**Background**

Chemistry and coating laboratories cool small loads such as rotary evaporators, sputter sources and turbo pumps with tap water that runs to waste. Many buildings now forbid this. These users need a compact benchtop recirculating chiller, which cools water or a water-glycol mix, pumps it through the load and back, and gives its heat to the room air. We are a sheet-metal works with refrigeration fitters, and expect to sell 1,500 a year.

**Goals**

- Take 250 W out of liquid at 20 °C in a room at 27 °C, and reach -15 °C with a smaller load.
- Hold the set temperature within 2 K.
- Send at least 2 L/min through a load that costs 1 m of head.
- Hold at least 1.8 L, and let a 45 mm bottle brush in for cleaning.
- Let the user change the load without draining, and cool the liquid before any load is connected.
- Show the liquid level, and stop before running dry.
- Let the user reach the dust in the air path without tools, with a pull of at most 30 N.

**Constraints**

- Bench space: 330 mm wide, 500 mm deep, 600 mm high, with all fittings but without the load's hoses.
- At most 30 kg filled, so that two people can move it.
- 230 V, 50 Hz, at most 300 W, through an IEC 60320 C14 inlet.
- Load and drain hoses have a 9 mm bore.
- IEC 61010-1, IP20, and at most 0.1 ohm from any metal panel to earth.
- No flammable working fluid, as solvents stand nearby.
- Condensation must not drip on live parts.
- The top must bear 200 N from someone leaning on it.
- Works cost at most 900 euros. Tooling for the whole product at most 60,000 euros. Assembly is by hand.

# The design

## What 250 W asks of liquid and air

At 2 L/min, 250 W warms the liquid by 250 / (0.033 × 4180) = 1.8 K, so a small pump is enough. The room receives more than the load gives: with a 180 W compressor, 10 W pump and 9 W fan, 449 W. An airflow of 200 m³/h, an estimate to be tested, warms by 449 / (0.056 × 1.2 × 1005) = 6.6 K.

The other load cases are 25 bar in the refrigerant's high side, 200 N on the top, and the mass on four feet.

## The choices that shape the machine

| Question | Chosen | Rejected, and why |
|---|---|---|
| Source of cold | Vapour compression | Thermoelectric modules: 250 W from 300 W needs a coefficient of 0.83; across some 40 K they give about 0.5 |
| Refrigerant | R134a | Isobutane: flammable |
| Expansion | Capillary | Thermostatic valve: dearer, and needs setting |
| Evaporator | Coil in the tank | Plate exchanger: its narrow passages can freeze when flow stops |
| Tank position | Above the compressor | Beside or behind it: too wide or too deep |
| Condenser position | Front | Rear: the user must turn the unit round to clean it |
| Housing | Bent sheet | Moulded shell: large moulds would use up the tooling money |

## Stacking to save bench

The insulated tank is 218 mm across and the compressor 140 mm. Side by side they need 358 mm, over the 330 mm limit before any panel is added. In line, the fan ends 148 mm from the front; a 200 mm compressor foot and the tank bring that to 566 mm, over 500 mm.

So the compressor stands on the base, and a deck on four posts, 344 mm above the bench, carries the tank. The pump hangs between them. Condenser, shroud and fan fill the front; the electrics sit on the deck above. The housing is 255 mm wide, and its top is at 508 mm.

## The refrigerant circuit

The condenser has 54 aluminium fins of 52 × 272 mm with 16 tube passes. Its fin surface is 54 × 2 × 13,350 mm² = 1.44 m². A baffle and the shroud make the 140 mm fan draw through the grille only. Air leaves through slots at the right and rear.

The capillary has a 0.8 mm bore and is 1.2 m long, for an estimated 7 kg/h. The evaporator is 7.94 mm stainless tube; its three turns alone give π × 7.94 × 3 × 2π × 78 = 0.037 m². It is fed at the bottom and drawn from the top, so it keeps its liquid when the compressor stops. An accumulator protects the compressor.

At 25 bar the 7.94 × 0.7 mm condenser tube sees 2.5 × 7.94 / (2 × 0.7) = 14 MPa.

## The liquid circuit

The tank is 304 stainless, 176 mm across outside and 118 mm high inside. At the upper mark, 98 mm deep, it holds 2.3 L less the coil, so 2.2 L. The coil's top is 1.5 mm below the lowest mark, where a float switch stops pump and compressor.

The pump's outlet lies 114 mm below that mark, so it stays flooded. Its magnetic drive needs no shaft seal. Two quick couplings shut on both halves when parted, so the load changes without draining. A bypass hose on matching elbows lets the liquid circulate with no load.

A bracket on the deck, not the cabinet, carries the couplings. With the grille, left and rear panels, cap, collar and bypass off and its leads disconnected, the cabinet lifts away and the hoses behind the couplings stay connected.

## A front that comes off by hand

The grille stands on two tabs in a sill and rests against two 9 N magnets. The magnets act 366 mm above the pivot and the fingers, at the upper edge of the recess, 356 mm, so the pull is 18 × 366 / 356 = 19 N. The grille's slots are 3.6 mm wide. The baffle behind keeps fingers off fan and electrics.

## Keeping cold, wet and live apart

Foam at least 15 mm thick surrounds the tank. Hoses, suction pipe, pump head and accumulator have closed-cell insulation; couplings and level tube are bare. The compressor's terminals are at the rear with nothing wet above. A foam ring seals the filler neck under the top against spills. Seven earth studs bond deck, cabinet, left panel and rear panel. An eighth clamps the port plate to its galvanised bracket, which is screwed to the deck; paint and plastic couplings alone would leave the plate unearthed. The grille still needs an earth lead to the cabinet, long enough to lay the grille down for cleaning. How that lead folds away behind the grille, clear of tabs and fins, has to be worked out. The model that follows lacks this lead, and the hot-gas valve and low-temperature cut-out named at the end; all three hold up its release.

A 1 mm gap separates the top sheet from the tank's foam crown. Under a leaning arm the sheet sinks onto it, and the load goes through tank and deck to the posts.

## Pieces, materials and processes

At 1,500 a year, sheet programs cost less than press tools. Moulding money goes to small pieces and the foam jacket.

| Pieces | Material | Process | What it asks |
|---|---|---|---|
| Cabinet, rear panel, grille | DC01, 1.21 mm | Turret punched, all but the rear panel bent, powder coated | Repeated slots, even webs |
| Other panels, baffle, port plate, pull, magnet rail | DC01, 1.21 mm; rail 1.9 mm | Laser cut, bent, powder coated | Bend reliefs |
| Base, deck, brackets | Galvanised DX51D, 1.9 mm | Laser cut; all but the port bracket bent | Press-in nuts |
| Posts, condenser plates, shroud | Galvanised DX51D, 1.21 mm | Laser cut, bent | Holes clear of bends |
| Tank shell, floor, lid | 304 | Cut, shell rolled, TIG welded, passivated | Locating tabs, open seams |
| Neck, collar, hose stubs, float boss, probe pocket | 304 | Turned | Thread relief on the neck |
| Evaporator | 304 tube | Bent | 16 mm tail radius |
| Pipes, hairpins, capillary | Copper | Bent, brazed | 8 mm laps |
| Fins | 1050-H14 | Pressed | Collars that set the pitch |
| Bezel, knob, cap | ABS V0, ABS, PP | Injection moulded | Draft, even walls |
| Jacket | Polyurethane foam | Foamed round the tank | Draft |
| Face plate, level pane | Acrylic | Laser cut | Flat |
| Tape, gasket, neck seal | PET, silicone, foam | Die cut | One thickness |

Compressor, fan, pump, 24 V supply, drier, accumulator, couplings, drain cock, sensors, switch, inlet, hoses and screws are bought.

## Building it from the base up

1. Fit nuts, studs and feet to the base, then the finished condenser with its fan.
2. Add the compressor, pipes, drier, capillary and posts.
3. Weld the tank round its coil, test it and foam it.
4. Fit tank, pump and electrics to the deck, and lower it onto the posts.
5. Braze the remaining joints under nitrogen; leak test, evacuate and charge.
6. Add port bracket, hoses, insulation and baffle.
7. Fit the cabinet with its controller, then rear and left panels.
8. Add collar, cap, bypass and grille.

## Check against the brief

| Target | Verdict |
|---|---|
| 250 W at 20 °C | To be tested; 7 kg/h × about 150 kJ/kg gives 290 W |
| -15 °C | To be tested |
| Within 2 K | Missed above about 150 W of load at the upper mark and 55 W at the lowest, see below |
| 2 L/min at 1 m | To be tested; pump rated 8 L/min free, 2.7 m shut |
| 1.8 L | Met, 2.2 L |
| 45 mm brush | Met at the neck, 50 mm bore; the return pipe below it keeps the brush from going straight to the floor, and has to move aside unless trials show that the brush cleans past it |
| Change load undrained; cool without load | Met by valved couplings and bypass; each load needs its own pair of valved elbows, which are not included |
| Level shown; stop before dry | Scale met; switching point to be tested |
| Dust access, 30 N | Met by calculation, 19 N |
| 330 × 500 × 600 mm | Met, 294 × 449 × 532 mm over bypass, knob, drain and cap |
| 30 kg | Estimated 26 kg; to be weighed |
| 300 W | Met on ratings: 180 + 25 W, plus supply losses |
| C14 inlet, 9 mm hoses | Met |
| IEC 61010-1, IP20, 0.1 ohm | 0.1 ohm missed at the grille, which has no earth bond; the rest to be tested, with air slots of at most 3.6 mm |
| No flammable working fluid | Met |
| No drips on live parts | To be tested |
| 200 N on top | To be tested |
| 900 euros; 60,000 euros tooling | Not costed, which has to be done before release; served by bent sheet, capillary, on-off control and few moulds |

The temperature miss comes from the compressor's 3-minute restart delay, in which the capillary levels the pressures. In that time 250 W warms 2.2 L by 250 × 180 / (2.2 × 4180) = 4.9 K. Starting 1 K low, the liquid ends 3.9 K high. At the lowest mark some 0.8 L is left, and the rise is 250 × 180 / (0.8 × 4180) = 13 K. So a hot-gas valve, switched on and off by the controller, must let the compressor run on while the liquid is at its set temperature. The valve's size, and what it adds to cost and to power at part load, have to be worked out.

Other trade-offs:

- There is no second thermostat against freezing. Below 5 °C the user must fill with half glycol. A failed probe or relay can still freeze plain water, so a separate low-temperature cut-out has to be added; the model has none.
- The unit is narrow: 26 × 9.81 × 92.5 / 508 = 46 N sideways at the top starts to tip it. With the centre of mass estimated below, it tips at arctan(92.5 / 225) = 22°, against the 10° tilt of IEC 61010-1. Whether a tug on the load's hoses can topple it is open; if so, the feet must stand wider.
- The two grips are on opposite sides, since on adjoining sides a level lift would also need hands under the base, which stands only 6 mm above the bench. The right grip has to sit below the couplings, 217 mm up against 312 mm on the left, and can be held only with the bypass off. The centre of mass, an estimated 225 mm up, still hangs below the line between the hands, which passes it at 262 mm. The right grip takes the place of 19 of the 447 air slots.
- After transport it must stand for 12 hours.
- One cable tie mount and one cable grommet on the deck clear the foot of the tank's foam by only 0.7 and 0.6 mm. Set 2.2 mm nearer, they would overlap it by 1.5 and 1.6 mm. Both must move outward, by what the tolerances of foam and mount ask.
- R134a has a high global warming potential, which may limit some markets. The countries of sale, and what their rules on such gases allow, are still to be settled.

design.py (build123d, millimetres) builds the pieces and their assembly, and ends with product, the parts list, where each made piece names the folder of its shop programs. Its other words: bodies: what moves as one, the first standing still; joins: how the copies of a body hold; joints: a tree, each at 0 in the pose drawn; after: joints that move first; holds_by: the pair that keeps a setting, or hand, or load; lifts_off: kept on by its weight, or free to be pulled out; stops: copies that meet at the end of a range; order: each copy with the way it comes from, and how far; show: about six seconds of the product at work; set: formed after fitting; comes_out: pulls right out; along: threaded on before the wire is fixed; in_place: wound, tied or threaded where it sits; yearly: how many are made in a year; spec: the ratings, loads, sizes and flows of such a product; turn: leaves its place by turning; harnesses: wires and cables with their ends, holds and runs, cut to length; fills: oil, gas, sand, potting or vacuum in a vessel, not drawn. Part 1 of 3:

FILE: design.py
from math import atan2, cos, degrees, hypot, radians, sin

from build123d import *


UP, DOWN, RIGHT, LEFT, BACK, FRONT = (0, 0, 1), (0, 0, -1), (1, 0, 0), (-1, 0, 0), (0, 1, 0), (0, -1, 0)
CUT = Mode.SUBTRACT

# Cabinet: its right side is x = 0, its front y = 0
SHEET, PLATE = 1.21, 1.9
WIDTH, DEPTH, TOP, CORNER = 215, 384, 508, 6
MIDDLE = -WIDTH / 2
FOOT_H = 6
BOTTOM = FOOT_H + PLATE
SIDE_X, SIDE_R, SETBACK = -255, 8, 10
FLANGE, FLANGE_Y, RETURN = 22, 40, 27
M4_HOLE, NUT_HOLE = 5, 5.4
BASE_X, BASE_LIP_X = (-245, -8), (-208, -24)
PORT_RECESS = 6.5
DECK_X, DECK_Y, DECK = (-248, -PORT_RECESS - SHEET - PLATE), (31, DEPTH), 344
UNDER_DECK = DECK - PLATE
BAFFLE_X, BAFFLE_Y, SHELF_Z = (-222, -2.5), DECK_Y[0] - SHEET, 406
POSTS = [(-210, 125, 0), (-38, 125, 90), (-38, 360, 180), (-210, 360, 270)]  # x, y, turn
VENT, VENT_PITCH, VENT_COUNT, VENT_FIRST = (3.2, 37), (5.85, 43.5), (42, 7), (126.6, 42.5)
REAR_VENTS, REAR_VENT_Z = (34, 5), 150
FEET_X, FEET_Y = (-220, -35), (44, 340)
GRIP_CUT, GRIP_DEPTH, GRIP_Z = (100, 32), 24, (312, 216.5)  # left, and right in a row of vents
SNAP_PANEL = 1.5  # snap-in parts take the sheet with its powder coat

# Grille
GRILLE_W, GRILLE_Z, GRILLE_H, GRILLE_GAP, GRILLE_D = 174, 23.5, 377, 0.7, 8
SLOT, SLOT_PITCH, SLOT_COUNT, SLOT_Z, SLOT_SHIFT = (3.6, 33.5), (7.2, 38.5), (23, 8), 161, 5
PULL_W, PULL_H, PULL_Z, PULL_SLOPE = 135, 22, 336.5, 30
MAGNET_D, MAGNET_L, MAGNET_X, MAGNET_Z = 5, 15, 65, 392  # 9 N each
MAGNETS = [(MIDDLE + x, SHEET, MAGNET_Z) for x in (-MAGNET_X, MAGNET_X)]
SILL_D, TAB_X, TAB_Y, TAB_W, TAB_DROP, TAB_PLAY = 15, 55, 11, 14, 6, 1.1

# Controller, in the plane of the front, from the middle of its face
PANEL = Plane((MIDDLE, 0, 470.5), RIGHT, FRONT).location
BEZEL_W, BEZEL_LOW, BEZEL_HIGH, BEZEL_D, BEZEL_LIP, WALL = 147, -37, 40.5, 7, 18, 2
FACE, FACE_T, TAPE_T = (144, 70), 1.5, 0.2
FACE_SEAT = BEZEL_D - FACE_T - TAPE_T
LCD, LCD_VIEW, LCD_T, LCD_AT = (60, 42), (57, 39), 10, (-31, 0)
KEY, KEYS = (9.5, 10.5), [(20.5, 17.5), (49.5, 17.5), (20.5, -12.5)]
KEY_FRAME = (12, 13)
DIGITS = [(-15, 9, 11, "abged"), (-7, 9, 11, "abgcd"), (14, 6.5, 7, "g"), (22, 6.5, 7, "abcdefg"),  # x, y, height, lit segments
          (-14, -10, 11, "abcdef"), (-6, -10, 11, "abcdefg"), (3, -10, 11, "abcdef"), (11, -10, 11, "abged")]
KNOB_AT, KNOB_D, KNOB_H, RING_D, RING_WALL, RING_L = (49.5, -12.5), 27, 14, 32, 1.5, 6.5
BOARD_T, DISPLAY_BOARD, BOARD_GAP, SHAFT_L = 1.6, (126, 60), 5, 24.5
BEZEL_SCREW, BOARD_SCREW = 2.2, 2.9
BEZEL_SCREWS = [(x, y) for x in (-67.5, 67.5) for y in (-28, 8)]
BOARD_SCREWS = [(-57, -26), (-57, 26), (35, 26), (30, -26)]

# Right side, as y and z
ROCKER_AT, ROCKER_CUT, ROCKER_TILT = (64.5, 438.5), (13.6, 28), 11
SCALE_AT, SCALE, SCALE_SLOT, SCALE_T = (169, 431), (30, 105), (10.5, 97), 0.76
TICKS, TICK_PITCH, TICK_W, TICK_LONG, TICK_SHORT, ENGRAVED = 16, 4, 0.45, 21.5, 15, 0.3
PANE, PANE_T = (24, 110), 1
PORT_AT, PORT_WINDOW, PORT_GAP, PORT_PITCH, PORT_SPLAY = (253, 330), (87.5, 78), 0.5, 48, 22
OUT_Y, IN_Y, PORT_Z = PORT_AT[0] - PORT_PITCH / 2, PORT_AT[0] + PORT_PITCH / 2, PORT_AT[1]
LOOP_X, LOOP_STRAIGHT, LOOP_R, LOOP_D = 25, 62, 145, 23
BULKHEAD, BULKHEAD_HOLE, LATCH_TRAVEL = 16, 16.5, 1.1

# Filler
FILLER_AT, NECK_D, NECK_BORE, NECK_PITCH, NECK_TOP, NECK_THREAD = (-80, 200), 56, 50, 2, 526, 20
CAP_D, CAP_H, CAP_SEAT, CAP_RIBS, COLLAR_D, COLLAR_H, COLLAR_CHAMFER = 70.5, 18, 13.5, 32, 72, 4, 0.5
GASKET_D, GASKET_BORE, GASKET_T, GASKET_SQUEEZE = NECK_D + 0.2, NECK_BORE - 3, 1.5, 0.25
NECK_PLAY, NECK_SEAL_D, NECK_SEAL_T, NECK_SEAL_ROOM = 3, 76, 10, 7
SPANNER_HOLE, SPANNER_PITCH = 3, 64
CAP_Z = NECK_TOP + GASKET_T - GASKET_SQUEEZE - CAP_SEAT

# Tank and liquid circuit
TANK_AT, TANK_R, TANK_WALL, TANK_H, FOAM = (-126, 224), 88, 0.91, 118, 18
TANK_Z, JACKET_R = DECK + FOAM, TANK_R + 21
LID_Z, JACKET_H = TANK_Z + SHEET + TANK_H, 2 * (FOAM + SHEET) + TANK_H
CROWN_R, CROWN_H = 80, TOP - SHEET - 1 - DECK
TANK_TABS, TANK_TAB_W = (130, 20, -105), 8
NECK_L, NECK_CHAMFER, NECK_RELIEF = NECK_TOP - LID_Z - SHEET, 1.3, 4
PUMP_AT, DRAIN_AT, RETURN_AT, PROBE_AT, FLOAT_AT = (-166, OUT_Y), (-166, 282), (-86, 183), (-124, 206), (-126, 272)
STUBS = [PUMP_AT, DRAIN_AT, RETURN_AT]
LEG_D, LEG_THREAD, LEGS = 8, 9, [(-126, 148), (-194, 253), (-58, 253)]
HOSE_D, HOSE_BORE, HOSE_R, HOSE_TOP, LAGGING = 13, 9, 46, 338, 9
STUB_L, STUB_D, STUB_BORE, BARB_L, CLAMP_SEAT = 40, 10, 7, 5, 10
POCKET_D, POCKET_L, POCKET_BORE, POCKET_END, POCKET_Z = 8, 36, 4.1, 1.5, TANK_Z - 2
PROBE_D, PROBE_L = 4, 50
PROBE_Z = POCKET_Z + POCKET_L - 2 * POCKET_END - PROBE_L
# The float switches at the lowest mark of the scale, where the liquid still covers the coil
LOW_LEVEL = SCALE_AT[1] - (TICKS - 1) / 2 * TICK_PITCH
FLOAT_D, FLOAT_H, FLOAT_DRAUGHT, FLOAT_TRAVEL = 17, 16, 11, 6
FLOAT_Z = LOW_LEVEL - FLOAT_DRAUGHT - FLOAT_TRAVEL / 2
BOSS_D, BOSS_L, BOSS_THREAD, BOSS_PITCH, FLOAT_SEAT = 26, FOAM + SHEET, 20, 1.5, DECK - 1.2
LEVEL_Z, LEVEL_X, LEVEL_STUB_L, LEVEL_BOSS = (370, 475), -8, 40, 24
ELBOW_D, ELBOW_L, ELBOW_STOP = 10.4, 13.5, 3.5
LEVEL_REACH = hypot(LEVEL_X - TANK_AT[0], SCALE_AT[0] - TANK_AT[1])
TANK = Pos(TANK_AT) * Rot(0, 0, degrees(atan2(SCALE_AT[0] - TANK_AT[1], LEVEL_X - TANK_AT[0])))  # its x points at the level tube
PUMP_Z, PUMP_FOOT, PUMP_HOLES, PUMP_DROP, PUMP_WRAP, DRAIN_Z, RETURN_Z = 287, 36, 50, 37, 12, 274, 236

# Refrigerant circuit: 1/4 inch tube laps into 5/16 inch tube
TUBE, PIPE, TUBE_WALL, TUBE_R, PIPE_R, LAP = 7.94, 6.35, 0.7, 16, 19, 8
CORE_X, CORE_W, CORE_Y, CORE_Z = -120, 150, DECK_Y[0], 14
FIN, FIN_T, FIN_PITCH, FINS, PASSES = (52, 272), 0.15, 2.8, 54, 16
FIN_HOLES = [(FIN[0] / 2 + TUBE_R * cos(radians(30)) * (-1) ** k, FIN[1] - TUBE_R * (k + 1)) for k in range(PASSES)]
TUBES = [(CORE_Y + y, CORE_Z + z) for y, z in FIN_HOLES]
MOUTH_X, HAIRPIN_L, RETURN_BEND_L = -207, 167, 14
LACED, LACED_WALL = 7.5, 0.75  # the hairpins' tube, before their legs are expanded into fins and end plates
CASING_Z = (CORE_Z - 1.5, CORE_Z + FIN[1] + 1.5)
SHROUD_Y, SHROUD_D, FAN, FAN_D, FAN_HOLES, FAN_Z = 110, 26, 140, 38, 124.5, CORE_Z + FIN[1] / 2
COMPRESSOR_AT, MOUNT_PITCH, MOUNT_H, SLEEVE_H = (-120, 264), (70, 170), 16, 24
DISCHARGE_AT, SUCTION_AT, CHARGE_AT, STUB_X = (228, 125), (292, 150), (260, 125), -200
TERMINALS = (COMPRESSOR_AT[0], COMPRESSOR_AT[1] + 92, 90)  # under their cover, at the rear, with nothing wet above
PIPE_X, DRIER_Y, DRIER_D, DRIER_L, ACCUMULATOR_D, ACCUMULATOR_L = -236, 76, 19, 90, 25, 90
# The coil is fed at the bottom and drawn from the top, so that it keeps its liquid when the compressor stops
COIL_R, COIL_PITCH, COIL_TURNS, COIL_Z, FEED_Z, TAIL_Z = 78, 9, 3, 368.5, 384, 305
COIL_OUT, COIL_IN = (TANK_AT[0] - 2 * TUBE_R, 168), (-118, 170)
ACCUMULATOR_Z = TAIL_Z + LAP - ACCUMULATOR_L
# 1.2 m of capillary with a 0.8 bore passes 7 kg of R134a an hour at 12 bar, for 300 W of cooling
CAPILLARY, CAPILLARY_WALL, CAPILLARY_R, CAPILLARY_PITCH, CAPILLARY_TURNS, CAPILLARY_Z = 2, 0.6, 10, 2.4, 12, 215
CLIP_X, CLIP_Y, CLIP_Z, CLIP_REACH, CLIP_T = POSTS[0][0] - 13, POSTS[0][1] - 1, (TUBES[-1][1], CAPILLARY_Z), 20, 0.8
CLIP_D = (DRIER_D, 2 * CAPILLARY_R + CAPILLARY)
DRIER_X, CAPILLARY_X = (CLIP_X - CLIP_T - d / 2 for d in CLIP_D)
REDUCER_RIM, REDUCER_BORE = 2, CAPILLARY + 0.1
REDUCER = [(5.8, 0), (6.4, -0.3), (6.4, -LAP), (8, -LAP), (8, -LAP - REDUCER_RIM)]

# Electrics
POWER_BOARD, POWER_AT, POWER_HOLES, STANDOFF = (104, 68), (-78, 74), (96, 60), 10
SUPPLY, SUPPLY_AT, SUPPLY_HOLES = (78, 51, 28), (-202, 66), 55
INLET_AT, INLET_CUT = (-180, 400), (27.2, 31.2)  # IEC 60320 C14 with fuse drawer
EARTH_AT, BONDS_AT, RING_T = (-212, 335), [(-140, 356), (-234, 108), (-234, 360)], 0.8
GROMMET_HOLE, GROMMETS = 16, [(-186, 356), (-67, 120)]
TIES, LEAD_TIES = [(-236, 266), (-234, 160)], [(-58, 165), (-92, 206)]
LINK = ["+5V", "GND", "RELAY", "PUMP", "FAN", "LEVEL", "TEMP"]

# Corner points of pipes and hoses
# Both pipes of the compressor run in a loop, which takes its shaking
DISCHARGE = [(STUB_X + LAP, *DISCHARGE_AT), (PIPE_X, *DISCHARGE_AT), (PIPE_X, DISCHARGE_AT[0], 205), (PIPE_X, 310, 205),
             (PIPE_X, 310, TUBES[0][1]), (PIPE_X, *TUBES[0]), (MOUTH_X + LAP, *TUBES[0])]
SUCTION = [(STUB_X + LAP, *SUCTION_AT), (PIPE_X, *SUCTION_AT), (PIPE_X, SUCTION_AT[0], 62), (-212, COIL_OUT[1], 62),
           (*COIL_OUT, 62), (*COIL_OUT, ACCUMULATOR_Z + LAP)]
LIQUID = [(MOUTH_X + LAP, *TUBES[-1]), (DRIER_X, *TUBES[-1]), (DRIER_X, DRIER_Y + LAP, TUBES[-1][1])]
RETURN_PIPE = [(0, 0, 0), (0, 0, 42), (0, 40, 18)]  # its jet points down and swirls the liquid along the coil
BARB_X = -PORT_RECESS - 16
SUCTION_HOSE = [(*PUMP_AT, HOSE_TOP), (*PUMP_AT, PUMP_Z + 15)]
OUTLET_HOSE = [(PUMP_AT[0] + 27, OUT_Y, PUMP_Z), (-94.5, OUT_Y, PUMP_Z), (-66, OUT_Y, PORT_Z), (BARB_X, OUT_Y, PORT_Z)]
RETURN_HOSE = [(BARB_X, IN_Y, PORT_Z), (RETURN_AT[0], IN_Y, PORT_Z), (RETURN_AT[0], IN_Y, RETURN_Z), (*RETURN_AT, RETURN_Z),
               (*RETURN_AT, HOSE_TOP)]
DRAIN_HOSE = [(*DRAIN_AT, HOSE_TOP), (*DRAIN_AT, DRAIN_Z), (DRAIN_AT[0], DEPTH + SHEET - 16, DRAIN_Z)]


def seats(way, points):
    return [Plane(point, z_dir=way).location for point in points]


# M4 screws in clinch nuts: the copy that carries the nuts, the grip, the seats of the heads
SIDE_SCREW_Y, REAR_SCREW_Z, REAR = (55, 200, 345), (24, 258, 492), DEPTH + SHEET
END_X = [CORE_X + side * (CORE_W / 2 + SHEET) for side in (-1, 1)]
FIXINGS = {
    "feet": ("Base-1", 3 + PLATE, seats(DOWN, [(x, y, 3) for x in FEET_X for y in FEET_Y])),
    "left end": ("Left end plate-1", PLATE + SHEET, seats(DOWN, [(END_X[0] - 11, y, FOOT_H) for y in (64, 98)])),
    "right end": ("Right end plate-1", PLATE + SHEET, seats(DOWN, [(END_X[1] + 11, y, FOOT_H) for y in (64, 98)])),
    "shroud left": ("Shroud-1", 2 * SHEET, seats(LEFT, [(END_X[0], SHROUD_Y - 14, FAN_Z + z) for z in (-95, 95)])),
    "shroud right": ("Shroud-1", 2 * SHEET, seats(RIGHT, [(END_X[1], SHROUD_Y - 14, FAN_Z + z) for z in (-95, 95)])),
    **{f"post {n}": (f"Post-{n}", PLATE + SHEET, seats(DOWN, [(x, y, FOOT_H)])) for n, (x, y, _) in enumerate(POSTS, 1)},
    **{f"deck {n}": (f"Post-{n}", PLATE + SHEET, seats(UP, [(x, y, DECK)])) for n, (x, y, _) in enumerate(POSTS, 1)},
    "pump": ("Pump bracket-1", 3 + PLATE, seats(BACK, [(PUMP_AT[0] + side * PUMP_HOLES / 2, PUMP_AT[1] - PUMP_FOOT + 3,
                                                        PUMP_Z - PUMP_DROP) for side in (-1, 1)])),
    "bracket": ("Pump bracket-1", 2 * PLATE, seats(UP, [(PUMP_AT[0] + side * PUMP_HOLES / 2, PUMP_AT[1] - PUMP_FOOT + 10, DECK)
                                                       for side in (-1, 1)])),
    "ports": ("Deck-1", 2 * PLATE, seats(RIGHT, [(-PORT_RECESS - SHEET, PORT_AT[0] + y, DECK + 10) for y in (-56, 56)])),
    "clips": ("Post-1", CLIP_T + SHEET, seats(LEFT, [(CLIP_X - CLIP_T, CLIP_Y, z + CLIP_REACH) for z in CLIP_Z])),
    "cabinet": ("Cabinet-1", PLATE + SHEET, seats(DOWN, [(-15, y, FOOT_H) for y in SIDE_SCREW_Y])),
    "return": ("Base-1", SHEET + PLATE, seats(LEFT, [(-WIDTH, 20, 19)])),
    "side": ("Left panel-1", PLATE + SHEET, seats(DOWN, [(SIDE_X + 19, y, FOOT_H) for y in SIDE_SCREW_Y])),
    "strip": ("Baffle-1", 2 * SHEET, seats(FRONT, [(-185, BAFFLE_Y - SHEET, 372)])),
    "baffle top": ("Deck-1", SHEET + PLATE, seats(FRONT, [(x, BAFFLE_Y, DECK + 10) for x in (-155, -45)])),
    "baffle foot": ("Baffle-1", PLATE + SHEET, seats(DOWN, [(x, 20, FOOT_H) for x in (-170, -45)])),
    "rear right": ("Cabinet-1", 2 * SHEET, seats(BACK, [(-10, REAR, z) for z in REAR_SCREW_Z])),
    "rear left": ("Left panel-1", 2 * SHEET, seats(BACK, [(SIDE_X + 10, REAR, z) for z in REAR_SCREW_Z])),
    "rear top": ("Top-1", 2 * SHEET, seats(BACK, [(SIDE_X / 2, REAR, REAR_SCREW_Z[2])])),
    "rear deck": ("Deck-1", SHEET + PLATE, seats(BACK, [(SIDE_X / 2 + x, REAR, DECK + 10) for x in (-85, 85)])),
    "rear low": ("Base-1", SHEET + PLATE, seats(BACK, [(SIDE_X / 2, REAR, REAR_SCREW_Z[0])])),
}
SCREWS = [(name, holder, grip, seat) for name, (holder, grip, places) in FIXINGS.items() for seat in places]
LEG_SEATS = seats(DOWN, [(*at, UNDER_DECK) for at in LEGS])
FAN_SEATS = [Plane((CORE_X, SHROUD_Y, FAN_Z), RIGHT, BACK).location * at for at in GridLocations(FAN_HOLES, FAN_HOLES, 2, 2)]
MOUNTS = [Pos(*COMPRESSOR_AT, BOTTOM) * at for at in GridLocations(*MOUNT_PITCH, 2, 2)]
# Earth studs, masked in coating: the incoming earth's own, rear panel, left panel, cabinet, and the bonds on the deck
EARTH_STUDS = [Pos(*EARTH_AT, DECK), *seats(FRONT, [(-220, DEPTH, 440), (SIDE_X + 10, DEPTH - SHEET, 440)]),
               *seats(LEFT, [(-WIDTH, 20, 430)]), *[Pos(*at, DECK) for at in BONDS_AT]]
PORT_BOND = seats(LEFT, [(DECK_X[1], *PORT_AT)])[0]  # the port plate's stud, clamped to the bare zinc of its bracket
GRIPS = [Plane((SIDE_X, DEPTH / 2, GRIP_Z[0]), FRONT, LEFT).location, Plane((0, DEPTH / 2, GRIP_Z[1]), BACK, RIGHT).location]
STANDOFFS = [Pos(*POWER_AT, UNDER_DECK) * at for at in GridLocations(*POWER_HOLES, 2, 2)]
SUPPLY_SEATS = seats(DOWN, [(SUPPLY_AT[0] + side * SUPPLY_HOLES / 2, SUPPLY_AT[1], UNDER_DECK) for side in (-1, 1)])


def fixings(*names):
    return [seat for name, _, _, seat in SCREWS if name.startswith(names)]


# Features that many pieces share

def block(xs, ys, zs, mode=Mode.ADD):
    with Locations(tuple(sum(span) / 2 for span in (xs, ys, zs))):
        Box(*(abs(b - a) for a, b in (xs, ys, zs)), mode=mode)


def rod(d, start, end, places=(Location(),), mode=Mode.ADD):
    with Locations(*[place * Pos(0, 0, (start + end) / 2) for place in places]):
        Cylinder(d / 2, abs(end - start), mode=mode)


def pierce(d, places):
    rod(d, -6, 3, places, CUT)


def turned(*profile):
    """A solid of revolution from (diameter, z) corners."""
    with BuildPart() as part:
        with BuildSketch(Plane.XZ):
            Polygon(*[(d / 2, z) for d, z in profile], align=None)
        revolve(axis=Axis.Z)
    return part.part


def folded(plane, outline, span, t=SHEET, radius=None):
    """Sheet bent along its outer corners, which run anticlockwise in the plane; span is its reach across the plane."""
    across, outer, radius = Vector(*map(abs, plane.z_dir)), [Vector(corner) for corner in outline], radius or 2 * t
    inward = [Vector(UP).cross(b - a).normalized() * t for a, b in zip(outer, outer[1:])]
    inner = [corner + before + after for corner, before, after in zip(outer, [Vector(), *inward], [*inward, Vector()])]
    with BuildPart() as part:
        with BuildSketch(Plane(across * span[0], plane.x_dir, plane.z_dir)) as section:
            Polygon(*outer, *inner[::-1], align=None)
            for corners, r in ((outer, radius), (inner, radius - t)):
                fillet([v for v in section.vertices() if Vector(v) in corners[1:-1]], r)
        extrude(amount=span[1] - span[0], dir=across)
    return part.part


def tube_along(path, d, bore, heading=None):
    with BuildPart() as part:
        with BuildSketch(Plane(path @ 0, z_dir=heading or path % 0)):
            Circle(d / 2)
            Circle(bore / 2, mode=CUT)
        sweep(path=path, is_frenet=bool(heading))
    return part.part


def bent_tube(points, radius, d, bore=None):
    with BuildLine() as path:
        FilletPolyline(*points, radius=radius) if len(points) > 2 else Line(*points)
    return tube_along(path.wire(), d, bore or d - 2 * TUBE_WALL)


def wound_tube(plane, radius, pitch, turns, d, bore):
    """Right-hand coils about the plane's z, from a point on its x axis."""
    with BuildLine() as path:
        Helix(pitch, pitch * turns, radius)
    return plane.location * tube_along(path.edge(), d, bore, BACK)


def barb(length):
    """Spigot for hose of 9 mm bore, along z."""
    return turned((0, 0), (HOSE_BORE, 0), (HOSE_BORE, length - 5), (STUB_D, length - 5), (HOSE_BORE - 0.4, length), (0, length))


# Cabinet

def side_vents():
    places = [(VENT_FIRST[0] + i * VENT_PITCH[0], VENT_FIRST[1] + k * VENT_PITCH[1])
              for k in range(VENT_COUNT[1]) for i in range(VENT_COUNT[0])]
    return [(y, z) for y, z in places if (abs(y - PORT_AT[0]) > PORT_WINDOW[0] / 2 + 6 or z < PORT_Z - PORT_WINDOW[1] / 2)
            and (abs(y - DEPTH / 2) > GRIP_CUT[0] / 2 + 7 or abs(z - GRIP_Z[1]) > GRIP_CUT[1])]


def make_cabinet():
    height, half = (BOTTOM, TOP - SHEET), GRILLE_W / 2 + GRILLE_GAP
    with BuildPart() as part:
        add(folded(Plane.XY, [(-WIDTH, RETURN), (-WIDTH, 0), (0, 0), (0, DEPTH - 10)], height, radius=CORNER))
        add(folded(Plane.XY, [(0, DEPTH - 10), (0, DEPTH), (-18, DEPTH)], height))
        # Foot flange; small bend reliefs show beside it and beside the sill
        block((-FLANGE, 0), (FLANGE_Y - 1.5, DEPTH), (0, BOTTOM + 3.5), CUT)
        add(folded(Plane.XZ, [(-FLANGE, BOTTOM), (0, BOTTOM), (0, 20)], (FLANGE_Y, DEPTH - 6)))
        # Grille opening and sill
        block((MIDDLE - half, MIDDLE + half), (0, SHEET), (GRILLE_Z - 3.5, GRILLE_Z + GRILLE_H + 1), CUT)
        add(folded(Plane.YZ, [(SILL_D, GRILLE_Z), (0, GRILLE_Z), (0, GRILLE_Z - 6)], (MIDDLE - half + 1.5, MIDDLE + half - 1.5)))
        with Locations((MIDDLE, TAB_Y - SHEET / 2, GRILLE_Z)), GridLocations(2 * TAB_X, 0, 2, 1):
            Box(TAB_W + TAB_PLAY, SHEET + 2 * TAB_PLAY, 2 * SHEET, mode=CUT)  # slots for the grille's tabs
        with BuildSketch(Plane(PANEL)):
            Rectangle(DISPLAY_BOARD[0] + 1, DISPLAY_BOARD[1] + 2)
            with Locations(*BEZEL_SCREWS):
                Circle(BEZEL_SCREW / 2 + 0.3)
        extrude(amount=-SHEET, mode=CUT)
        for places, size in (([ROCKER_AT], ROCKER_CUT), ([PORT_AT], PORT_WINDOW),
                             ([SCALE_AT], (SCALE_SLOT[0] + 2, SCALE_SLOT[1] + 1)), (side_vents(), VENT)):
            with Locations(Plane.YZ), Locations(*places):
                Box(*size, 2 * SHEET, mode=CUT)
        pierce(NUT_HOLE, fixings("cabinet", "rear right"))
        pierce(M4_HOLE, fixings("return"))
        pierce(4, [EARTH_STUDS[3]])
        with Locations(GRIPS[1]):
            Box(*GRIP_CUT, 2 * SHEET, mode=CUT)
    return part.part


def make_top():
    with BuildPart() as part:
        block((-WIDTH, 0), (0, DEPTH), (TOP - SHEET, TOP))
        fillet(part.edges().filter_by(Axis.Z).group_by(Axis.Y)[0], CORNER)
        # Left and rear flanges and their reliefs
        block((-WIDTH, 3.5 - WIDTH), (RETURN, DEPTH), (0, TOP), CUT)
        block((-WIDTH, -20), (DEPTH - 3.5, DEPTH), (0, TOP), CUT)
        add(folded(Plane.XZ, [(10 - WIDTH, TOP), (-WIDTH, TOP), (-WIDTH, TOP - 7.5)], (RETURN + 1.5, DEPTH - 3.5)))
        add(folded(Plane.YZ, [(DEPTH, TOP - 24), (DEPTH, TOP), (DEPTH - 10, TOP)], (5 - WIDTH, -21.5)))
        rod(NECK_D + 2 * NECK_PLAY, 0, TOP, [Pos(FILLER_AT)], CUT)
        pierce(NUT_HOLE, fixings("rear top"))
    return part.part


def make_left_panel():
    low, high = BOTTOM + SIDE_R, TOP - SIDE_R
    with BuildPart() as part:
        add(folded(Plane.XZ, [(-WIDTH, TOP), (SIDE_X, TOP), (SIDE_X, BOTTOM), (SIDE_X + 30, BOTTOM)],
                   (SETBACK + SHEET, DEPTH), radius=SIDE_R))
        block((SIDE_X, SIDE_X + SHEET), (DEPTH - 3.5, DEPTH), (low + 0.5, high - 0.5), CUT)
        add(folded(Plane.XY, [(SIDE_X + 18, DEPTH), (SIDE_X, DEPTH), (SIDE_X, DEPTH - 10)], (low + 2, high - 2)))
        pierce(NUT_HOLE, fixings("side", "rear left"))
        pierce(4, [EARTH_STUDS[2]])
        with Locations(GRIPS[0]):
            Box(*GRIP_CUT, 2 * SHEET, mode=CUT)
    return part.part


def make_front_strip():
    tip, _, lug = fixings("strip")[0].position + (7, 0, 0)
    with BuildPart() as part:
        block((SIDE_X, -WIDTH), (SETBACK, SETBACK + SHEET), (BOTTOM, TOP))
        fillet(part.edges().filter_by(Axis.Y).group_by(Axis.X)[0], SIDE_R)
        block((-WIDTH - 3.5, -WIDTH), (0, RETURN), (lug - 11.5, lug + 11.5), CUT)  # bend reliefs
        # Cranked lug
        for bend in ([(-WIDTH - 10, SETBACK), (-WIDTH, SETBACK), (-WIDTH, 20)],
                     [(tip, BAFFLE_Y), (-WIDTH - SHEET, BAFFLE_Y), (-WIDTH - SHEET, 20)]):
            add(folded(Plane.XY, bend, (lug - 10, lug + 10)))
        pierce(M4_HOLE, fixings("strip"))
    return part.part


def make_rear_panel():
    with BuildPart() as part:
        block((SIDE_X, 0), (DEPTH, REAR), (BOTTOM, TOP))
        fillet(part.edges().filter_by(Axis.Y).group_by(Axis.X)[0], SIDE_R)
        with BuildSketch(Plane.XZ.offset(-DEPTH)):
            with Locations(INLET_AT):
                Rectangle(*INLET_CUT)
            with Locations((DRAIN_AT[0], DRAIN_Z)):
                Circle(BULKHEAD_HOLE / 2)
        extrude(amount=-SHEET, mode=CUT)
        pierce(M4_HOLE, fixings("rear"))
        pierce(4, [EARTH_STUDS[1]])
        with Locations(Plane((SIDE_X / 2, DEPTH, REAR_VENT_Z), RIGHT, FRONT)), GridLocations(*VENT_PITCH, *REAR_VENTS):
            Box(*VENT, 2 * SHEET, mode=CUT)
    return part.part


def make_base():
    with BuildPart() as part:
        block(BASE_X, (RETURN + 3, DEPTH - 8), (FOOT_H, BOTTOM))
        block((MIDDLE, BASE_X[1]), (10, DEPTH / 2), (FOOT_H, BOTTOM))
        add(folded(Plane.XZ, [(SHEET - WIDTH, 26), (SHEET - WIDTH, FOOT_H), (MIDDLE, FOOT_H)], (13, RETURN), PLATE))
        add(folded(Plane.YZ, [(4, 18), (4, FOOT_H), (DEPTH, FOOT_H), (DEPTH, 32)], BASE_LIP_X, PLATE))
        pierce(M4_HOLE, fixings("left end", "right end", "post", "cabinet", "side", "baffle foot"))
        pierce(NUT_HOLE, fixings("feet", "rear low", "return"))
        pierce(6, MOUNTS)
    return part.part


def make_post():
    height = UNDER_DECK - BOTTOM
    with BuildPart() as part:
        add(folded(Plane.XY, [(-13, 7), (-13, -12), (8, -12)], (4, height - 4)))
        add(folded(Plane.YZ, [(8, height), (-12, height), (-12, 0), (8, 0)], (-8, 8)))
        rod(NUT_HOLE, 0, height, mode=CUT)
        pierce(NUT_HOLE, [Pos(*POSTS[0][:2], BOTTOM).inverse() * seat for seat in fixings("clips")])
    return part.part


def make_deck():
    (x0, x1), (y0, y1), rim = DECK_X, DECK_Y, DECK + 18
    with BuildPart() as part:
        add(folded(Plane.XZ, [(x0, DECK + 10), (x0, UNDER_DECK), (x1, UNDER_DECK), (x1, rim)], (y0 + 5, y1 - 5), PLATE))
        add(folded(Plane.YZ, [(y0, rim), (y0, UNDER_DECK), (y1, UNDER_DECK), (y1, rim)], (x0 + 15, x1 - 13), PLATE))
        for d, points in ((14, [*STUBS, PROBE_AT, COIL_IN, COIL_OUT]), (BOSS_D + 2 * LAGGING + 2, [FLOAT_AT]),
                          (GROMMET_HOLE, GROMMETS), (M4_HOLE, LEGS), (4, [EARTH_AT, *BONDS_AT])):
            pierce(d, [Pos(x, y, DECK) for x, y in points])
        pierce(M4_HOLE, fixings("deck", "bracket"))
        pierce(NUT_HOLE, fixings("baffle top", "ports", "rear deck"))
        pierce(4.2, STANDOFFS)
        pierce(3.4, SUPPLY_SEATS)
    return part.part


def make_baffle():
    """Parts the fresh air from the exhaust, and keeps fingers off fan and electrics when the grille is out."""
    with BuildPart() as part:
        block(BAFFLE_X, (BAFFLE_Y, CORE_Y), (BOTTOM + 3, SHELF_Z - 6))
        add(folded(Plane.YZ, [(CORE_Y, SHELF_Z - 12), (CORE_Y, SHELF_Z - 3), (20, SHELF_Z - 3)], (13 - WIDTH, BAFFLE_X[1])))
        add(folded(Plane.YZ, [(12, BOTTOM), (CORE_Y, BOTTOM), (CORE_Y, 20)], (-182, -30)))
        block((CORE_X - CORE_W / 2, CORE_X + CORE_W / 2), (BAFFLE_Y, CORE_Y), (CORE_Z + 8, CORE_Z + FIN[1]), CUT)
        pierce(M4_HOLE, fixings("baffle top"))
        pierce(NUT_HOLE, fixings("baffle foot", "strip"))
    return part.part


def make_grille():
    half, notch = GRILLE_W / 2, 2 * SHEET
    with BuildPart() as part:
        add(folded(Plane.XY, [(-half, GRILLE_D), (-half, 0), (half, 0), (half, GRILLE_D)], (notch, GRILLE_H - notch)))
        add(folded(Plane.YZ, [(GRILLE_D, GRILLE_H), (0, GRILLE_H), (0, 0), (GRILLE_D, 0)], (notch - half, half - notch)))
        for x in (-TAB_X, TAB_X):  # tabs that stand in the sill
            add(folded(Plane.YZ, [(TAB_Y, -TAB_DROP), (TAB_Y, SHEET), (GRILLE_D / 2, SHEET)], (x - TAB_W / 2, x + TAB_W / 2)))
        with BuildSketch(Plane.XZ):
            for shift, columns in ((0, SLOT_COUNT[0] // 2 + 1), (SLOT_SHIFT, SLOT_COUNT[0] // 2)):
                with Locations((0, SLOT_Z + shift)), GridLocations(2 * SLOT_PITCH[0], SLOT_PITCH[1], columns, SLOT_COUNT[1]):
                    SlotOverall(SLOT[1], SLOT[0], rotation=90)
            with Locations((0, PULL_Z + PULL_H / 2)):
                Rectangle(PULL_W, PULL_H)
        extrude(amount=-SHEET, mode=CUT)
    return part.part


def make_pull():
    half = PULL_W / 2 + SHEET
    with BuildPart() as part:
        add(folded(Plane.XY, [(half, -16), (half, SHEET), (-half, SHEET), (-half, -16)], (3, 24)), rotation=(-PULL_SLOPE, 0, 0))
        with Locations(Rot(-PULL_SLOPE, 0, 0)):
            block((3 - half, half - 3), (0, SHEET), (0, 15))
            block((-half, half), (-2.5, 2), (15, 24), CUT)
        block((-half, half), (0, 20), (-2, PULL_H), Mode.INTERSECT)
        rod(2, -half, half, seats(RIGHT, [(0, 3, 18)]), CUT)
    return part.part


def make_magnet_rail():
    span, back, top = (CORNER - WIDTH, -CORNER), SHEET + MAGNET_L, SHELF_Z + PLATE
    with BuildPart() as part:
        add(folded(Plane.YZ, [(SHEET, SHELF_Z + 16), (SHEET, SHELF_Z), (8, SHELF_Z)], span, PLATE))
        add(folded(Plane.YZ, [(back, MAGNET_Z - 6), (back, top), (8, top)], span, PLATE))
        rod(MAGNET_D + 0.2, 0, MAGNET_L, seats(BACK, MAGNETS), CUT)
    return part.part


def make_port_plate():
    a, b, rim = PORT_WINDOW[0] / 2 + SHEET, PORT_WINDOW[1] / 2 + SHEET, PORT_RECESS - SHEET - PORT_GAP
    with BuildPart() as part:
        add(folded(Plane.XZ, [(-a, rim), (-a, -SHEET), (a, -SHEET), (a, rim)], (3 - b, b - 3)))
        add(folded(Plane.YZ, [(-b, rim), (-b, -SHEET), (b, -SHEET), (b, rim)], (3 - a, a - 3)))
        pierce(BULKHEAD_HOLE, [Pos(x, 0) for x in (-PORT_PITCH / 2, PORT_PITCH / 2)])
        pierce(4, [Location()])  # earth stud
    return part.part


def make_port_bracket():
    """Carries port plate and couplings on the deck, so that the cabinet comes off with the hoses in place."""
    with BuildPart() as part:
        with BuildSketch(Plane.YZ.offset(DECK_X[1])), Locations(PORT_AT):
            with Locations((0, 6)):
                RectangleRounded(128, 52, 3)
            with GridLocations(PORT_PITCH, 0, 2, 1):
                Circle(BULKHEAD_HOLE / 2, mode=CUT)
        extrude(amount=PLATE)
        pierce(M4_HOLE, fixings("ports") + [PORT_BOND])
    return part.part


def make_level_pane():
    return make_pad(PANE, 2, PANE_T)


def ticks():
    return [((k - (TICKS - 1) / 2) * TICK_PITCH, TICK_SHORT if k % 5 else TICK_LONG) for k in range(TICKS)]


def make_level_scale():
    with BuildPart() as part:
        with BuildSketch():
            RectangleRounded(*SCALE, 2)
            Rectangle(*SCALE_SLOT, mode=CUT)
        extrude(amount=SCALE_T)
        with BuildSketch(Plane.XY.offset(SCALE_T)):
            for y, length in ticks():
                with Locations((0, y)):
                    Rectangle(length, TICK_W)
        extrude(amount=-ENGRAVED, mode=CUT)
    return part.part


# Controller

def make_bezel():
    floor, roof = FACE_SEAT, TOP - PANEL.position.Z
    with BuildPart() as part:
        with BuildSketch():
            with Locations((0, (BEZEL_LOW + BEZEL_HIGH) / 2)):
                RectangleRounded(BEZEL_W, BEZEL_HIGH - BEZEL_LOW, 2)
        extrude(amount=BEZEL_D, taper=1)
        # Lip over the cabinet's top
        with BuildSketch() as lip:
            with Locations((0, (roof + BEZEL_HIGH) / 2)):
                Rectangle(BEZEL_W, BEZEL_HIGH - roof)
            fillet(lip.vertices().group_by(Axis.Y)[-1], 2)
        extrude(amount=-BEZEL_LIP, taper=1)
        # Rounded brow
        with BuildSketch(Plane.YZ):
            with Locations((BEZEL_HIGH - 4.5, BEZEL_D - 4.5)):
                Rectangle(6, 6, align=Align.MIN)
                Circle(4.5, mode=CUT)
        extrude(amount=BEZEL_W, both=True, mode=CUT)
        with BuildSketch(Plane.XY.offset(floor)):
            RectangleRounded(FACE[0] + 0.4, FACE[1] + 0.4, 1)
        extrude(amount=BEZEL_D, mode=CUT)
        with BuildSketch():
            with Locations((0, (BEZEL_LOW + WALL + roof) / 2)):
                RectangleRounded(BEZEL_W - 2 * WALL, roof - BEZEL_LOW - WALL, 1)
        extrude(amount=floor - WALL, taper=1, mode=CUT)
        # Bosses, and windows for display, keys and ring
        for points, end, d in ((BEZEL_SCREWS, 0, BEZEL_SCREW), (BOARD_SCREWS, -BOARD_GAP, BOARD_SCREW)):
            draft = (floor - end) / 50
            boss = turned((0, end), (2 * d, end), (2 * d + draft, floor), (0, floor))
            pilot = turned((0, end), (0.8 * d, end), (0.8 * d - draft, floor), (0, floor))
            with Locations(*points):
                add(boss)
                add(pilot, mode=CUT)
        with BuildSketch(Plane.XY.offset(floor)):
            with Locations(LCD_AT):
                RectangleRounded(LCD[0] + 2.4, LCD[1] + 2.4, 0.6)
            with Locations(*KEYS):
                RectangleRounded(KEY[0] + 0.5, KEY[1] + 0.5, 1.2)
            with Locations(KNOB_AT):
                Circle(RING_D / 2 + 0.1)
        extrude(amount=-WALL, mode=CUT)
    return part.part


def make_face_plate():
    with BuildPart() as part:
        with BuildSketch():
            RectangleRounded(*FACE, 1)
            with Locations(KNOB_AT):
                Circle(RING_D / 2 + 0.2, mode=CUT)
        extrude(amount=FACE_T)
        with BuildSketch(Plane.XY.offset(FACE_T)), Locations(*KEYS):
            Rectangle(*KEY_FRAME)
            Rectangle(KEY_FRAME[0] - 2 * TICK_W, KEY_FRAME[1] - 2 * TICK_W, mode=CUT)
        extrude(amount=-ENGRAVED, mode=CUT)
    return part.part


def make_face_tape():
    """Double-sided film that bonds and seals the face plate to the bezel."""
    with BuildPart() as part:
        with BuildSketch():
            RectangleRounded(*FACE, 1)
            with Locations(KNOB_AT):
                Circle(RING_D / 2 + 0.2, mode=CUT)
            with Locations(LCD_AT):
                RectangleRounded(*LCD_VIEW, 1, mode=CUT)
        extrude(amount=TAPE_T)
    return part.part


def make_ring(d, bore, height):
    return turned((bore, 0), (d, 0), (d, height), (bore, height))


def make_light_ring():
    return make_ring(RING_D, RING_D - 2 * RING_WALL, RING_L)


def make_knob():
    with BuildPart() as part:
        add(turned((KNOB_D - 3.6, 0), (KNOB_D, 0), (KNOB_D - 0.5, KNOB_H), (0, KNOB_H), (0, 0), (9.4, 0),
                   (9.8, KNOB_H - WALL), (KNOB_D - 4.1, KNOB_H - WALL)))
        fillet(part.edges().sort_by(Axis.Z)[-1], 1.5)
        # Socket for a 6 mm split shaft with 18 teeth, which bite 0.1 into its wall
        add(turned((0, 0), (6.6, 0), (5.9, 0.8), (5.7, KNOB_H - WALL), (0, KNOB_H - WALL)), mode=CUT)
        block((-0.6, 0.6), (-KNOB_D / 2, -6), (KNOB_H - 0.5, KNOB_H), CUT)
    return part.part


def make_board(size, holes):
    with BuildPart() as part:
        with BuildSketch():
            Rectangle(*size)
            with Locations(*holes):
                Circle(1.6, mode=CUT)
        extrude(amount=BOARD_T)
    return part.part


def make_display_board():
    with BuildPart() as part:
        add(make_board(DISPLAY_BOARD, BOARD_SCREWS))
        with BuildSketch():
            with Locations(KNOB_AT), GridLocations(0, 11.2, 1, 2):
                SlotOverall(2.8, 1.5)  # the encoder's lugs
        extrude(amount=BOARD_T, mode=CUT)
    return part.part


def make_power_board():
    return make_board(POWER_BOARD, GridLocations(*POWER_HOLES, 2, 2).locations)


# Tank

def in_tank(*points):
    return [TANK.inverse() * Pos(at) for at in points]


def tank_end():
    with BuildPart() as part:
        rod(2 * TANK_R, 0, SHEET)
        with Locations(*[Rot(0, 0, angle) * Pos(TANK_R, 0) for angle in TANK_TABS]):
            Box(2 * (TANK_WALL + 0.2), TANK_TAB_W + 0.3, 2 * SHEET, mode=CUT)
    return part.part


def make_tank_floor():
    with BuildPart() as part:
        add(tank_end())
        for d, places in ((STUB_D, in_tank(*STUBS)), (POCKET_D, in_tank(PROBE_AT)),
                          (BOSS_D, in_tank(FLOAT_AT)), (8, in_tank(COIL_IN, COIL_OUT))):
            pierce(d + 0.2, places)
    return part.part


def make_tank_shell():
    with BuildPart() as part:
        rod(2 * TANK_R + 2, 0, TANK_H)
        with Locations(*[Rot(0, 0, angle) * Pos(TANK_R, 0, TANK_H / 2) for angle in TANK_TABS]):
            Box(4 * TANK_WALL, TANK_TAB_W, TANK_H + 2 * SHEET)
        rod(2 * TANK_R, -SHEET, TANK_H + SHEET, mode=Mode.INTERSECT)
        rod(2 * (TANK_R - TANK_WALL), -SHEET, TANK_H + SHEET, mode=CUT)
        pierce(6.5, seats(RIGHT, [(TANK_R, 0, z - TANK_Z - SHEET) for z in LEVEL_Z]))
    return part.part


def make_tank_lid():
    with BuildPart() as part:
        add(tank_end())
        pierce(NECK_BORE, in_tank(FILLER_AT))
    return part.part


def make_neck():
    """M56 x 2, with its sealing rim at z = 0."""
    root, relief = NECK_D - 2 * NECK_CHAMFER, -NECK_THREAD - NECK_RELIEF
    return turned((NECK_BORE, 0), (root, 0), (NECK_D, -NECK_CHAMFER), (NECK_D, -NECK_THREAD), (root, -NECK_THREAD),
                  (root, relief), (NECK_D, relief), (NECK_D, -NECK_L), (NECK_BORE, -NECK_L))


def make_collar():
    with BuildPart() as part:
        add(turned((NECK_D, 0), (COLLAR_D, 0), (COLLAR_D, COLLAR_H - COLLAR_CHAMFER),
                   (COLLAR_D - 2 * COLLAR_CHAMFER, COLLAR_H), (NECK_D, COLLAR_H)))
        rod(SPANNER_HOLE, 0, COLLAR_H, GridLocations(SPANNER_PITCH, 0, 2, 1).locations, CUT)  # for a pin spanner
    return part.part


def make_neck_seal():
    return make_ring(NECK_SEAL_D, NECK_D - 1, NECK_SEAL_T)


def make_cap():
    with BuildPart() as part:
        add(turned((CAP_D - 4, 0), (CAP_D, 0), (CAP_D - 0.7, CAP_H), (55, CAP_H), (51, CAP_H - 2), (0, CAP_H - 2), (0, CAP_SEAT),
                   (NECK_D, CAP_SEAT), (NECK_D, 0), (NECK_D + 5, 0), (NECK_D + 5.6, CAP_H - 2.5), (CAP_D - 4.7, CAP_H - 2.5)))
        fillet(part.edges().group_by(Axis.Z)[-1].sort_by(SortBy.RADIUS)[-1], 2.5)
        with BuildPart(mode=Mode.PRIVATE) as rib:
            with BuildSketch():
                with Locations((CAP_D / 2 - 0.5, 0)):
                    Rectangle(2.6, 4.4)
            extrude(amount=14, taper=1)
            fillet(rib.edges().group_by(Axis.Z)[-1].filter_by(Axis.X), 1.5)
        with PolarLocations(0, CAP_RIBS):
            add(rib.part)
        rod(1.2, 0, CAP_H, mode=CUT)  # vent, which keeps the tank at room pressure
    return part.part


def make_cap_gasket():
    return make_ring(GASKET_D, GASKET_BORE, GASKET_T)


def make_hose_stub():
    seat_end = -BARB_L - CLAMP_SEAT
    return turned((STUB_BORE, 0), (HOSE_BORE, 0), (STUB_D, 1 - BARB_L), (STUB_D, -BARB_L), (HOSE_BORE, -BARB_L),
                  (HOSE_BORE, seat_end), (STUB_D, seat_end), (STUB_D, -STUB_L), (STUB_BORE, -STUB_L))


def make_level_stub():
    return make_ring(PIPE, PIPE - 2 * TUBE_WALL, LEVEL_STUB_L)


def make_return_pipe():
    return bent_tube(RETURN_PIPE, TUBE_R, HOSE_BORE, STUB_BORE)


def make_float_boss():
    """M20 x 1.5, with its sealing face at z = 0."""
    return turned((BOSS_THREAD, 0), (BOSS_D - 0.6, 0), (BOSS_D, -0.3), (BOSS_D, -BOSS_L), (BOSS_THREAD, -BOSS_L))


def make_probe_pocket():
    return turned((POCKET_BORE, 0), (POCKET_D - 0.6, 0), (POCKET_D, -0.3), (POCKET_D, -POCKET_L), (0, -POCKET_L),
                  (0, POCKET_END - POCKET_L), (POCKET_BORE, POCKET_END - POCKET_L + 0.3 * POCKET_BORE))


def make_tank_leg():
    return turned((4, 0), (LEG_D, 0), (LEG_D, FOAM), (3.3, FOAM), (3.3, LEG_THREAD), (4, LEG_THREAD))


def tank_outside():
    """The welded tank with all that stands out of it, from the deck up."""
    with BuildPart() as part:
        rod(2 * TANK_R, FOAM, JACKET_H - FOAM)
        rod(NECK_D, FOAM, NECK_TOP - DECK, in_tank(FILLER_AT))
        for d, z, points in ((STUB_D, TANK_Z + SHEET - STUB_L, STUBS), (TUBE, TAIL_Z, [COIL_IN, COIL_OUT]),
                             (POCKET_D, POCKET_Z, [PROBE_AT]), (BOSS_D, DECK, [FLOAT_AT]), (LEG_D, DECK, LEGS)):
            rod(d, z - DECK, FOAM, in_tank(*points))
        rod(PIPE, 0, LEVEL_REACH - ELBOW_STOP, seats(RIGHT, [(0, 0, z - DECK) for z in LEVEL_Z]))
    return part.part


def make_jacket():
    with BuildPart() as part:
        with BuildSketch():
            Circle(JACKET_R)
        extrude(amount=JACKET_H, taper=1)
        with BuildSketch(Plane.XY.offset(JACKET_H)):  # the top sinks 1 mm onto this crown when leant on
            Circle(CROWN_R)
        extrude(amount=CROWN_H - JACKET_H, taper=10)
        with BuildSketch(Plane.XY.offset(TOP - SHEET - NECK_SEAL_ROOM - DECK)), Locations(*in_tank(FILLER_AT)):
            Circle(NECK_SEAL_D / 2 + 1)
        extrude(amount=NECK_SEAL_ROOM, taper=-10, mode=CUT)
        with Locations(*seats(RIGHT, [(0, 0, z - DECK) for z in LEVEL_Z])):
            add(turned((0, TANK_R), (LEVEL_BOSS + 4, TANK_R), (LEVEL_BOSS, LEVEL_REACH - ELBOW_L), (0, LEVEL_REACH - ELBOW_L)))
        add(tank_outside(), mode=CUT)
        rod(PROBE_D + 1, 0, FOAM, in_tank(PROBE_AT), CUT)
        rod(10, 0, 3, in_tank(*[seat.position - (0, 0, DECK) for seat in fixings("bracket")]), CUT)
    return part.part


def make_pump_bracket():
    web = PUMP_AT[1] - PUMP_FOOT - PLATE
    with BuildPart() as part:
        add(folded(Plane.YZ, [(web + 20, UNDER_DECK), (web, UNDER_DECK), (web, PUMP_Z - PUMP_DROP - 10)],
                   (PUMP_AT[0] - 33, PUMP_AT[0] + 33), PLATE))
        pierce(NUT_HOLE, fixings("pump", "bracket"))
    return part.part


# Refrigerant circuit

def evaporator_tails():
    x, y, top = TANK_AT[0], TANK_AT[1] + COIL_R, COIL_Z + COIL_PITCH * COIL_TURNS
    feed = x + 2 * TUBE_R
    return ([(*COIL_IN, TAIL_Z), (*COIL_IN, FEED_Z), (feed, y - 3 * TUBE_R, COIL_Z), (feed, y, COIL_Z), (x, y, COIL_Z)],
            [(x, y, top), (COIL_OUT[0], y, top), (*COIL_OUT, top), (*COIL_OUT, TAIL_Z)])


def make_evaporator():
    with BuildPart() as part:
        add(wound_tube(Plane((*TANK_AT, COIL_Z), BACK, UP), COIL_R, COIL_PITCH, COIL_TURNS, TUBE, TUBE - 2 * TUBE_WALL))
        for tail in evaporator_tails():
            add(bent_tube(tail, TUBE_R, TUBE))
    return part.part


def capillary_tails():
    front, rear = (CLIP_Y + side * CAPILLARY_PITCH * CAPILLARY_TURNS / 2 for side in (-1, 1))
    x, y, top = CAPILLARY_X - CAPILLARY_R, DRIER_Y + DRIER_L, CAPILLARY_Z + 25
    return ([(DRIER_X, y - LAP, CLIP_Z[0]), (DRIER_X, y + 20, CLIP_Z[0]), (x, front, CAPILLARY_Z - 32), (x, front, CAPILLARY_Z)],
            [(x, rear, CAPILLARY_Z), (x, rear, top), (COIL_IN[0], rear, top), (*COIL_IN, top + 30), (*COIL_IN, TAIL_Z + 12)])


def make_capillary():
    bore, tails = CAPILLARY - 2 * CAPILLARY_WALL, capillary_tails()
    with BuildPart() as part:
        add(wound_tube(Plane(Vector(tails[0][-1]) + (CAPILLARY_R, 0, 0), LEFT, BACK),
                       CAPILLARY_R, CAPILLARY_PITCH, CAPILLARY_TURNS, CAPILLARY, bore))
        for tail in tails:
            add(bent_tube(tail, CAPILLARY_R, CAPILLARY, bore))
    return part.part


def make_u_tube(d, leg, wall=TUBE_WALL):
    with BuildLine() as path:
        Line((0, -TUBE_R), (leg, -TUBE_R))
        ThreePointArc((leg, -TUBE_R), (leg + TUBE_R, 0), (leg, TUBE_R))
        Line((leg, TUBE_R), (0, TUBE_R))
    return tube_along(path.wire(), d, d - 2 * wall)


def make_hairpin():
    bore, cone = TUBE - 2 * TUBE_WALL, HAIRPIN_L - 3
    with BuildPart() as part:
        with Locations((HAIRPIN_L - 1, 0)):
            add(make_u_tube(LACED, 1, LACED_WALL))
        with Locations(*seats(RIGHT, [(0, y, 0) for y in (-TUBE_R, TUBE_R)])):
            add(turned((bore, 0), (TUBE, 0), (TUBE, cone), (LACED, cone + 2), (LACED - 2 * LACED_WALL, cone + 2), (bore, cone)))
    return part.part


def make_return_bend():
    return make_u_tube(PIPE, RETURN_BEND_L)


def make_discharge_pipe():
    return bent_tube(DISCHARGE, PIPE_R, PIPE)


def make_liquid_pipe():
    return bent_tube(LIQUID, PIPE_R, PIPE)


def make_suction_pipe():
    return bent_tube(SUCTION, PIPE_R, PIPE)


def make_reducer():
    return turned((REDUCER_BORE, 0), *REDUCER, (REDUCER_BORE, -LAP - REDUCER_RIM))


def make_fin_pack():  # separate collared fins, drawn as one stack
    with BuildPart() as part:
        with Locations(*[(0, 0, k * FIN_PITCH) for k in range(FINS)]):
            Box(*FIN, FIN_T, align=Align.MIN)
        for d, mode in ((TUBE + 2 * FIN_T, Mode.ADD), (TUBE, CUT)):
            rod(d, 0, (FINS - 1) * FIN_PITCH + FIN_T, [Pos(at) for at in FIN_HOLES], mode)
    return part.part

def make_end_plate(side):
    x = CORE_X + side * CORE_W / 2
    with BuildPart() as part:
        add(folded(Plane.XZ, [(x, CASING_Z[1]), (x, BOTTOM), (x + side * 20, BOTTOM)][::side], (CORE_Y, SHROUD_Y - 3)))
        pierce(TUBE, seats(RIGHT, [(x, y, z) for y, z in TUBES]))
        pierce(NUT_HOLE, fixings("left end", "right end"))
        pierce(M4_HOLE, fixings("shroud"))
        pierce(9, [Pos(x, FEET_Y[0], BOTTOM) for x in FEET_X])
    return part.part


def make_left_end_plate():
    return make_end_plate(-1)


def make_right_end_plate():
    return make_end_plate(1)


def make_shroud():
    """Its roof and floor reach over the fins to the baffle, so that the fan draws through the grille only."""
    x0, x1, (z0, z1), mouth, front = CORE_X - CORE_W / 2, CORE_X + CORE_W / 2, CASING_Z, SHROUD_Y - SHROUD_D, CORE_Y + 0.5
    with BuildPart() as part:
        add(folded(Plane.XY, [(x1, mouth), (x1, SHROUD_Y), (x0, SHROUD_Y), (x0, mouth)], (z0 + 3, z1 - 3)))
        add(folded(Plane.YZ, [(mouth, z0), (SHROUD_Y, z0), (SHROUD_Y, z1), (mouth, z1)], (x0 + 3, x1 - 3)))
        for z in (z0, z1 - SHEET):
            block((x0 + 0.3, x1 - 0.3), (front, SHROUD_Y - 5), (z, z + SHEET))
        pierce(FAN - 6, seats(BACK, [(CORE_X, SHROUD_Y, FAN_Z)]))
        pierce(NUT_HOLE, FAN_SEATS + fixings("shroud"))
    return part.part
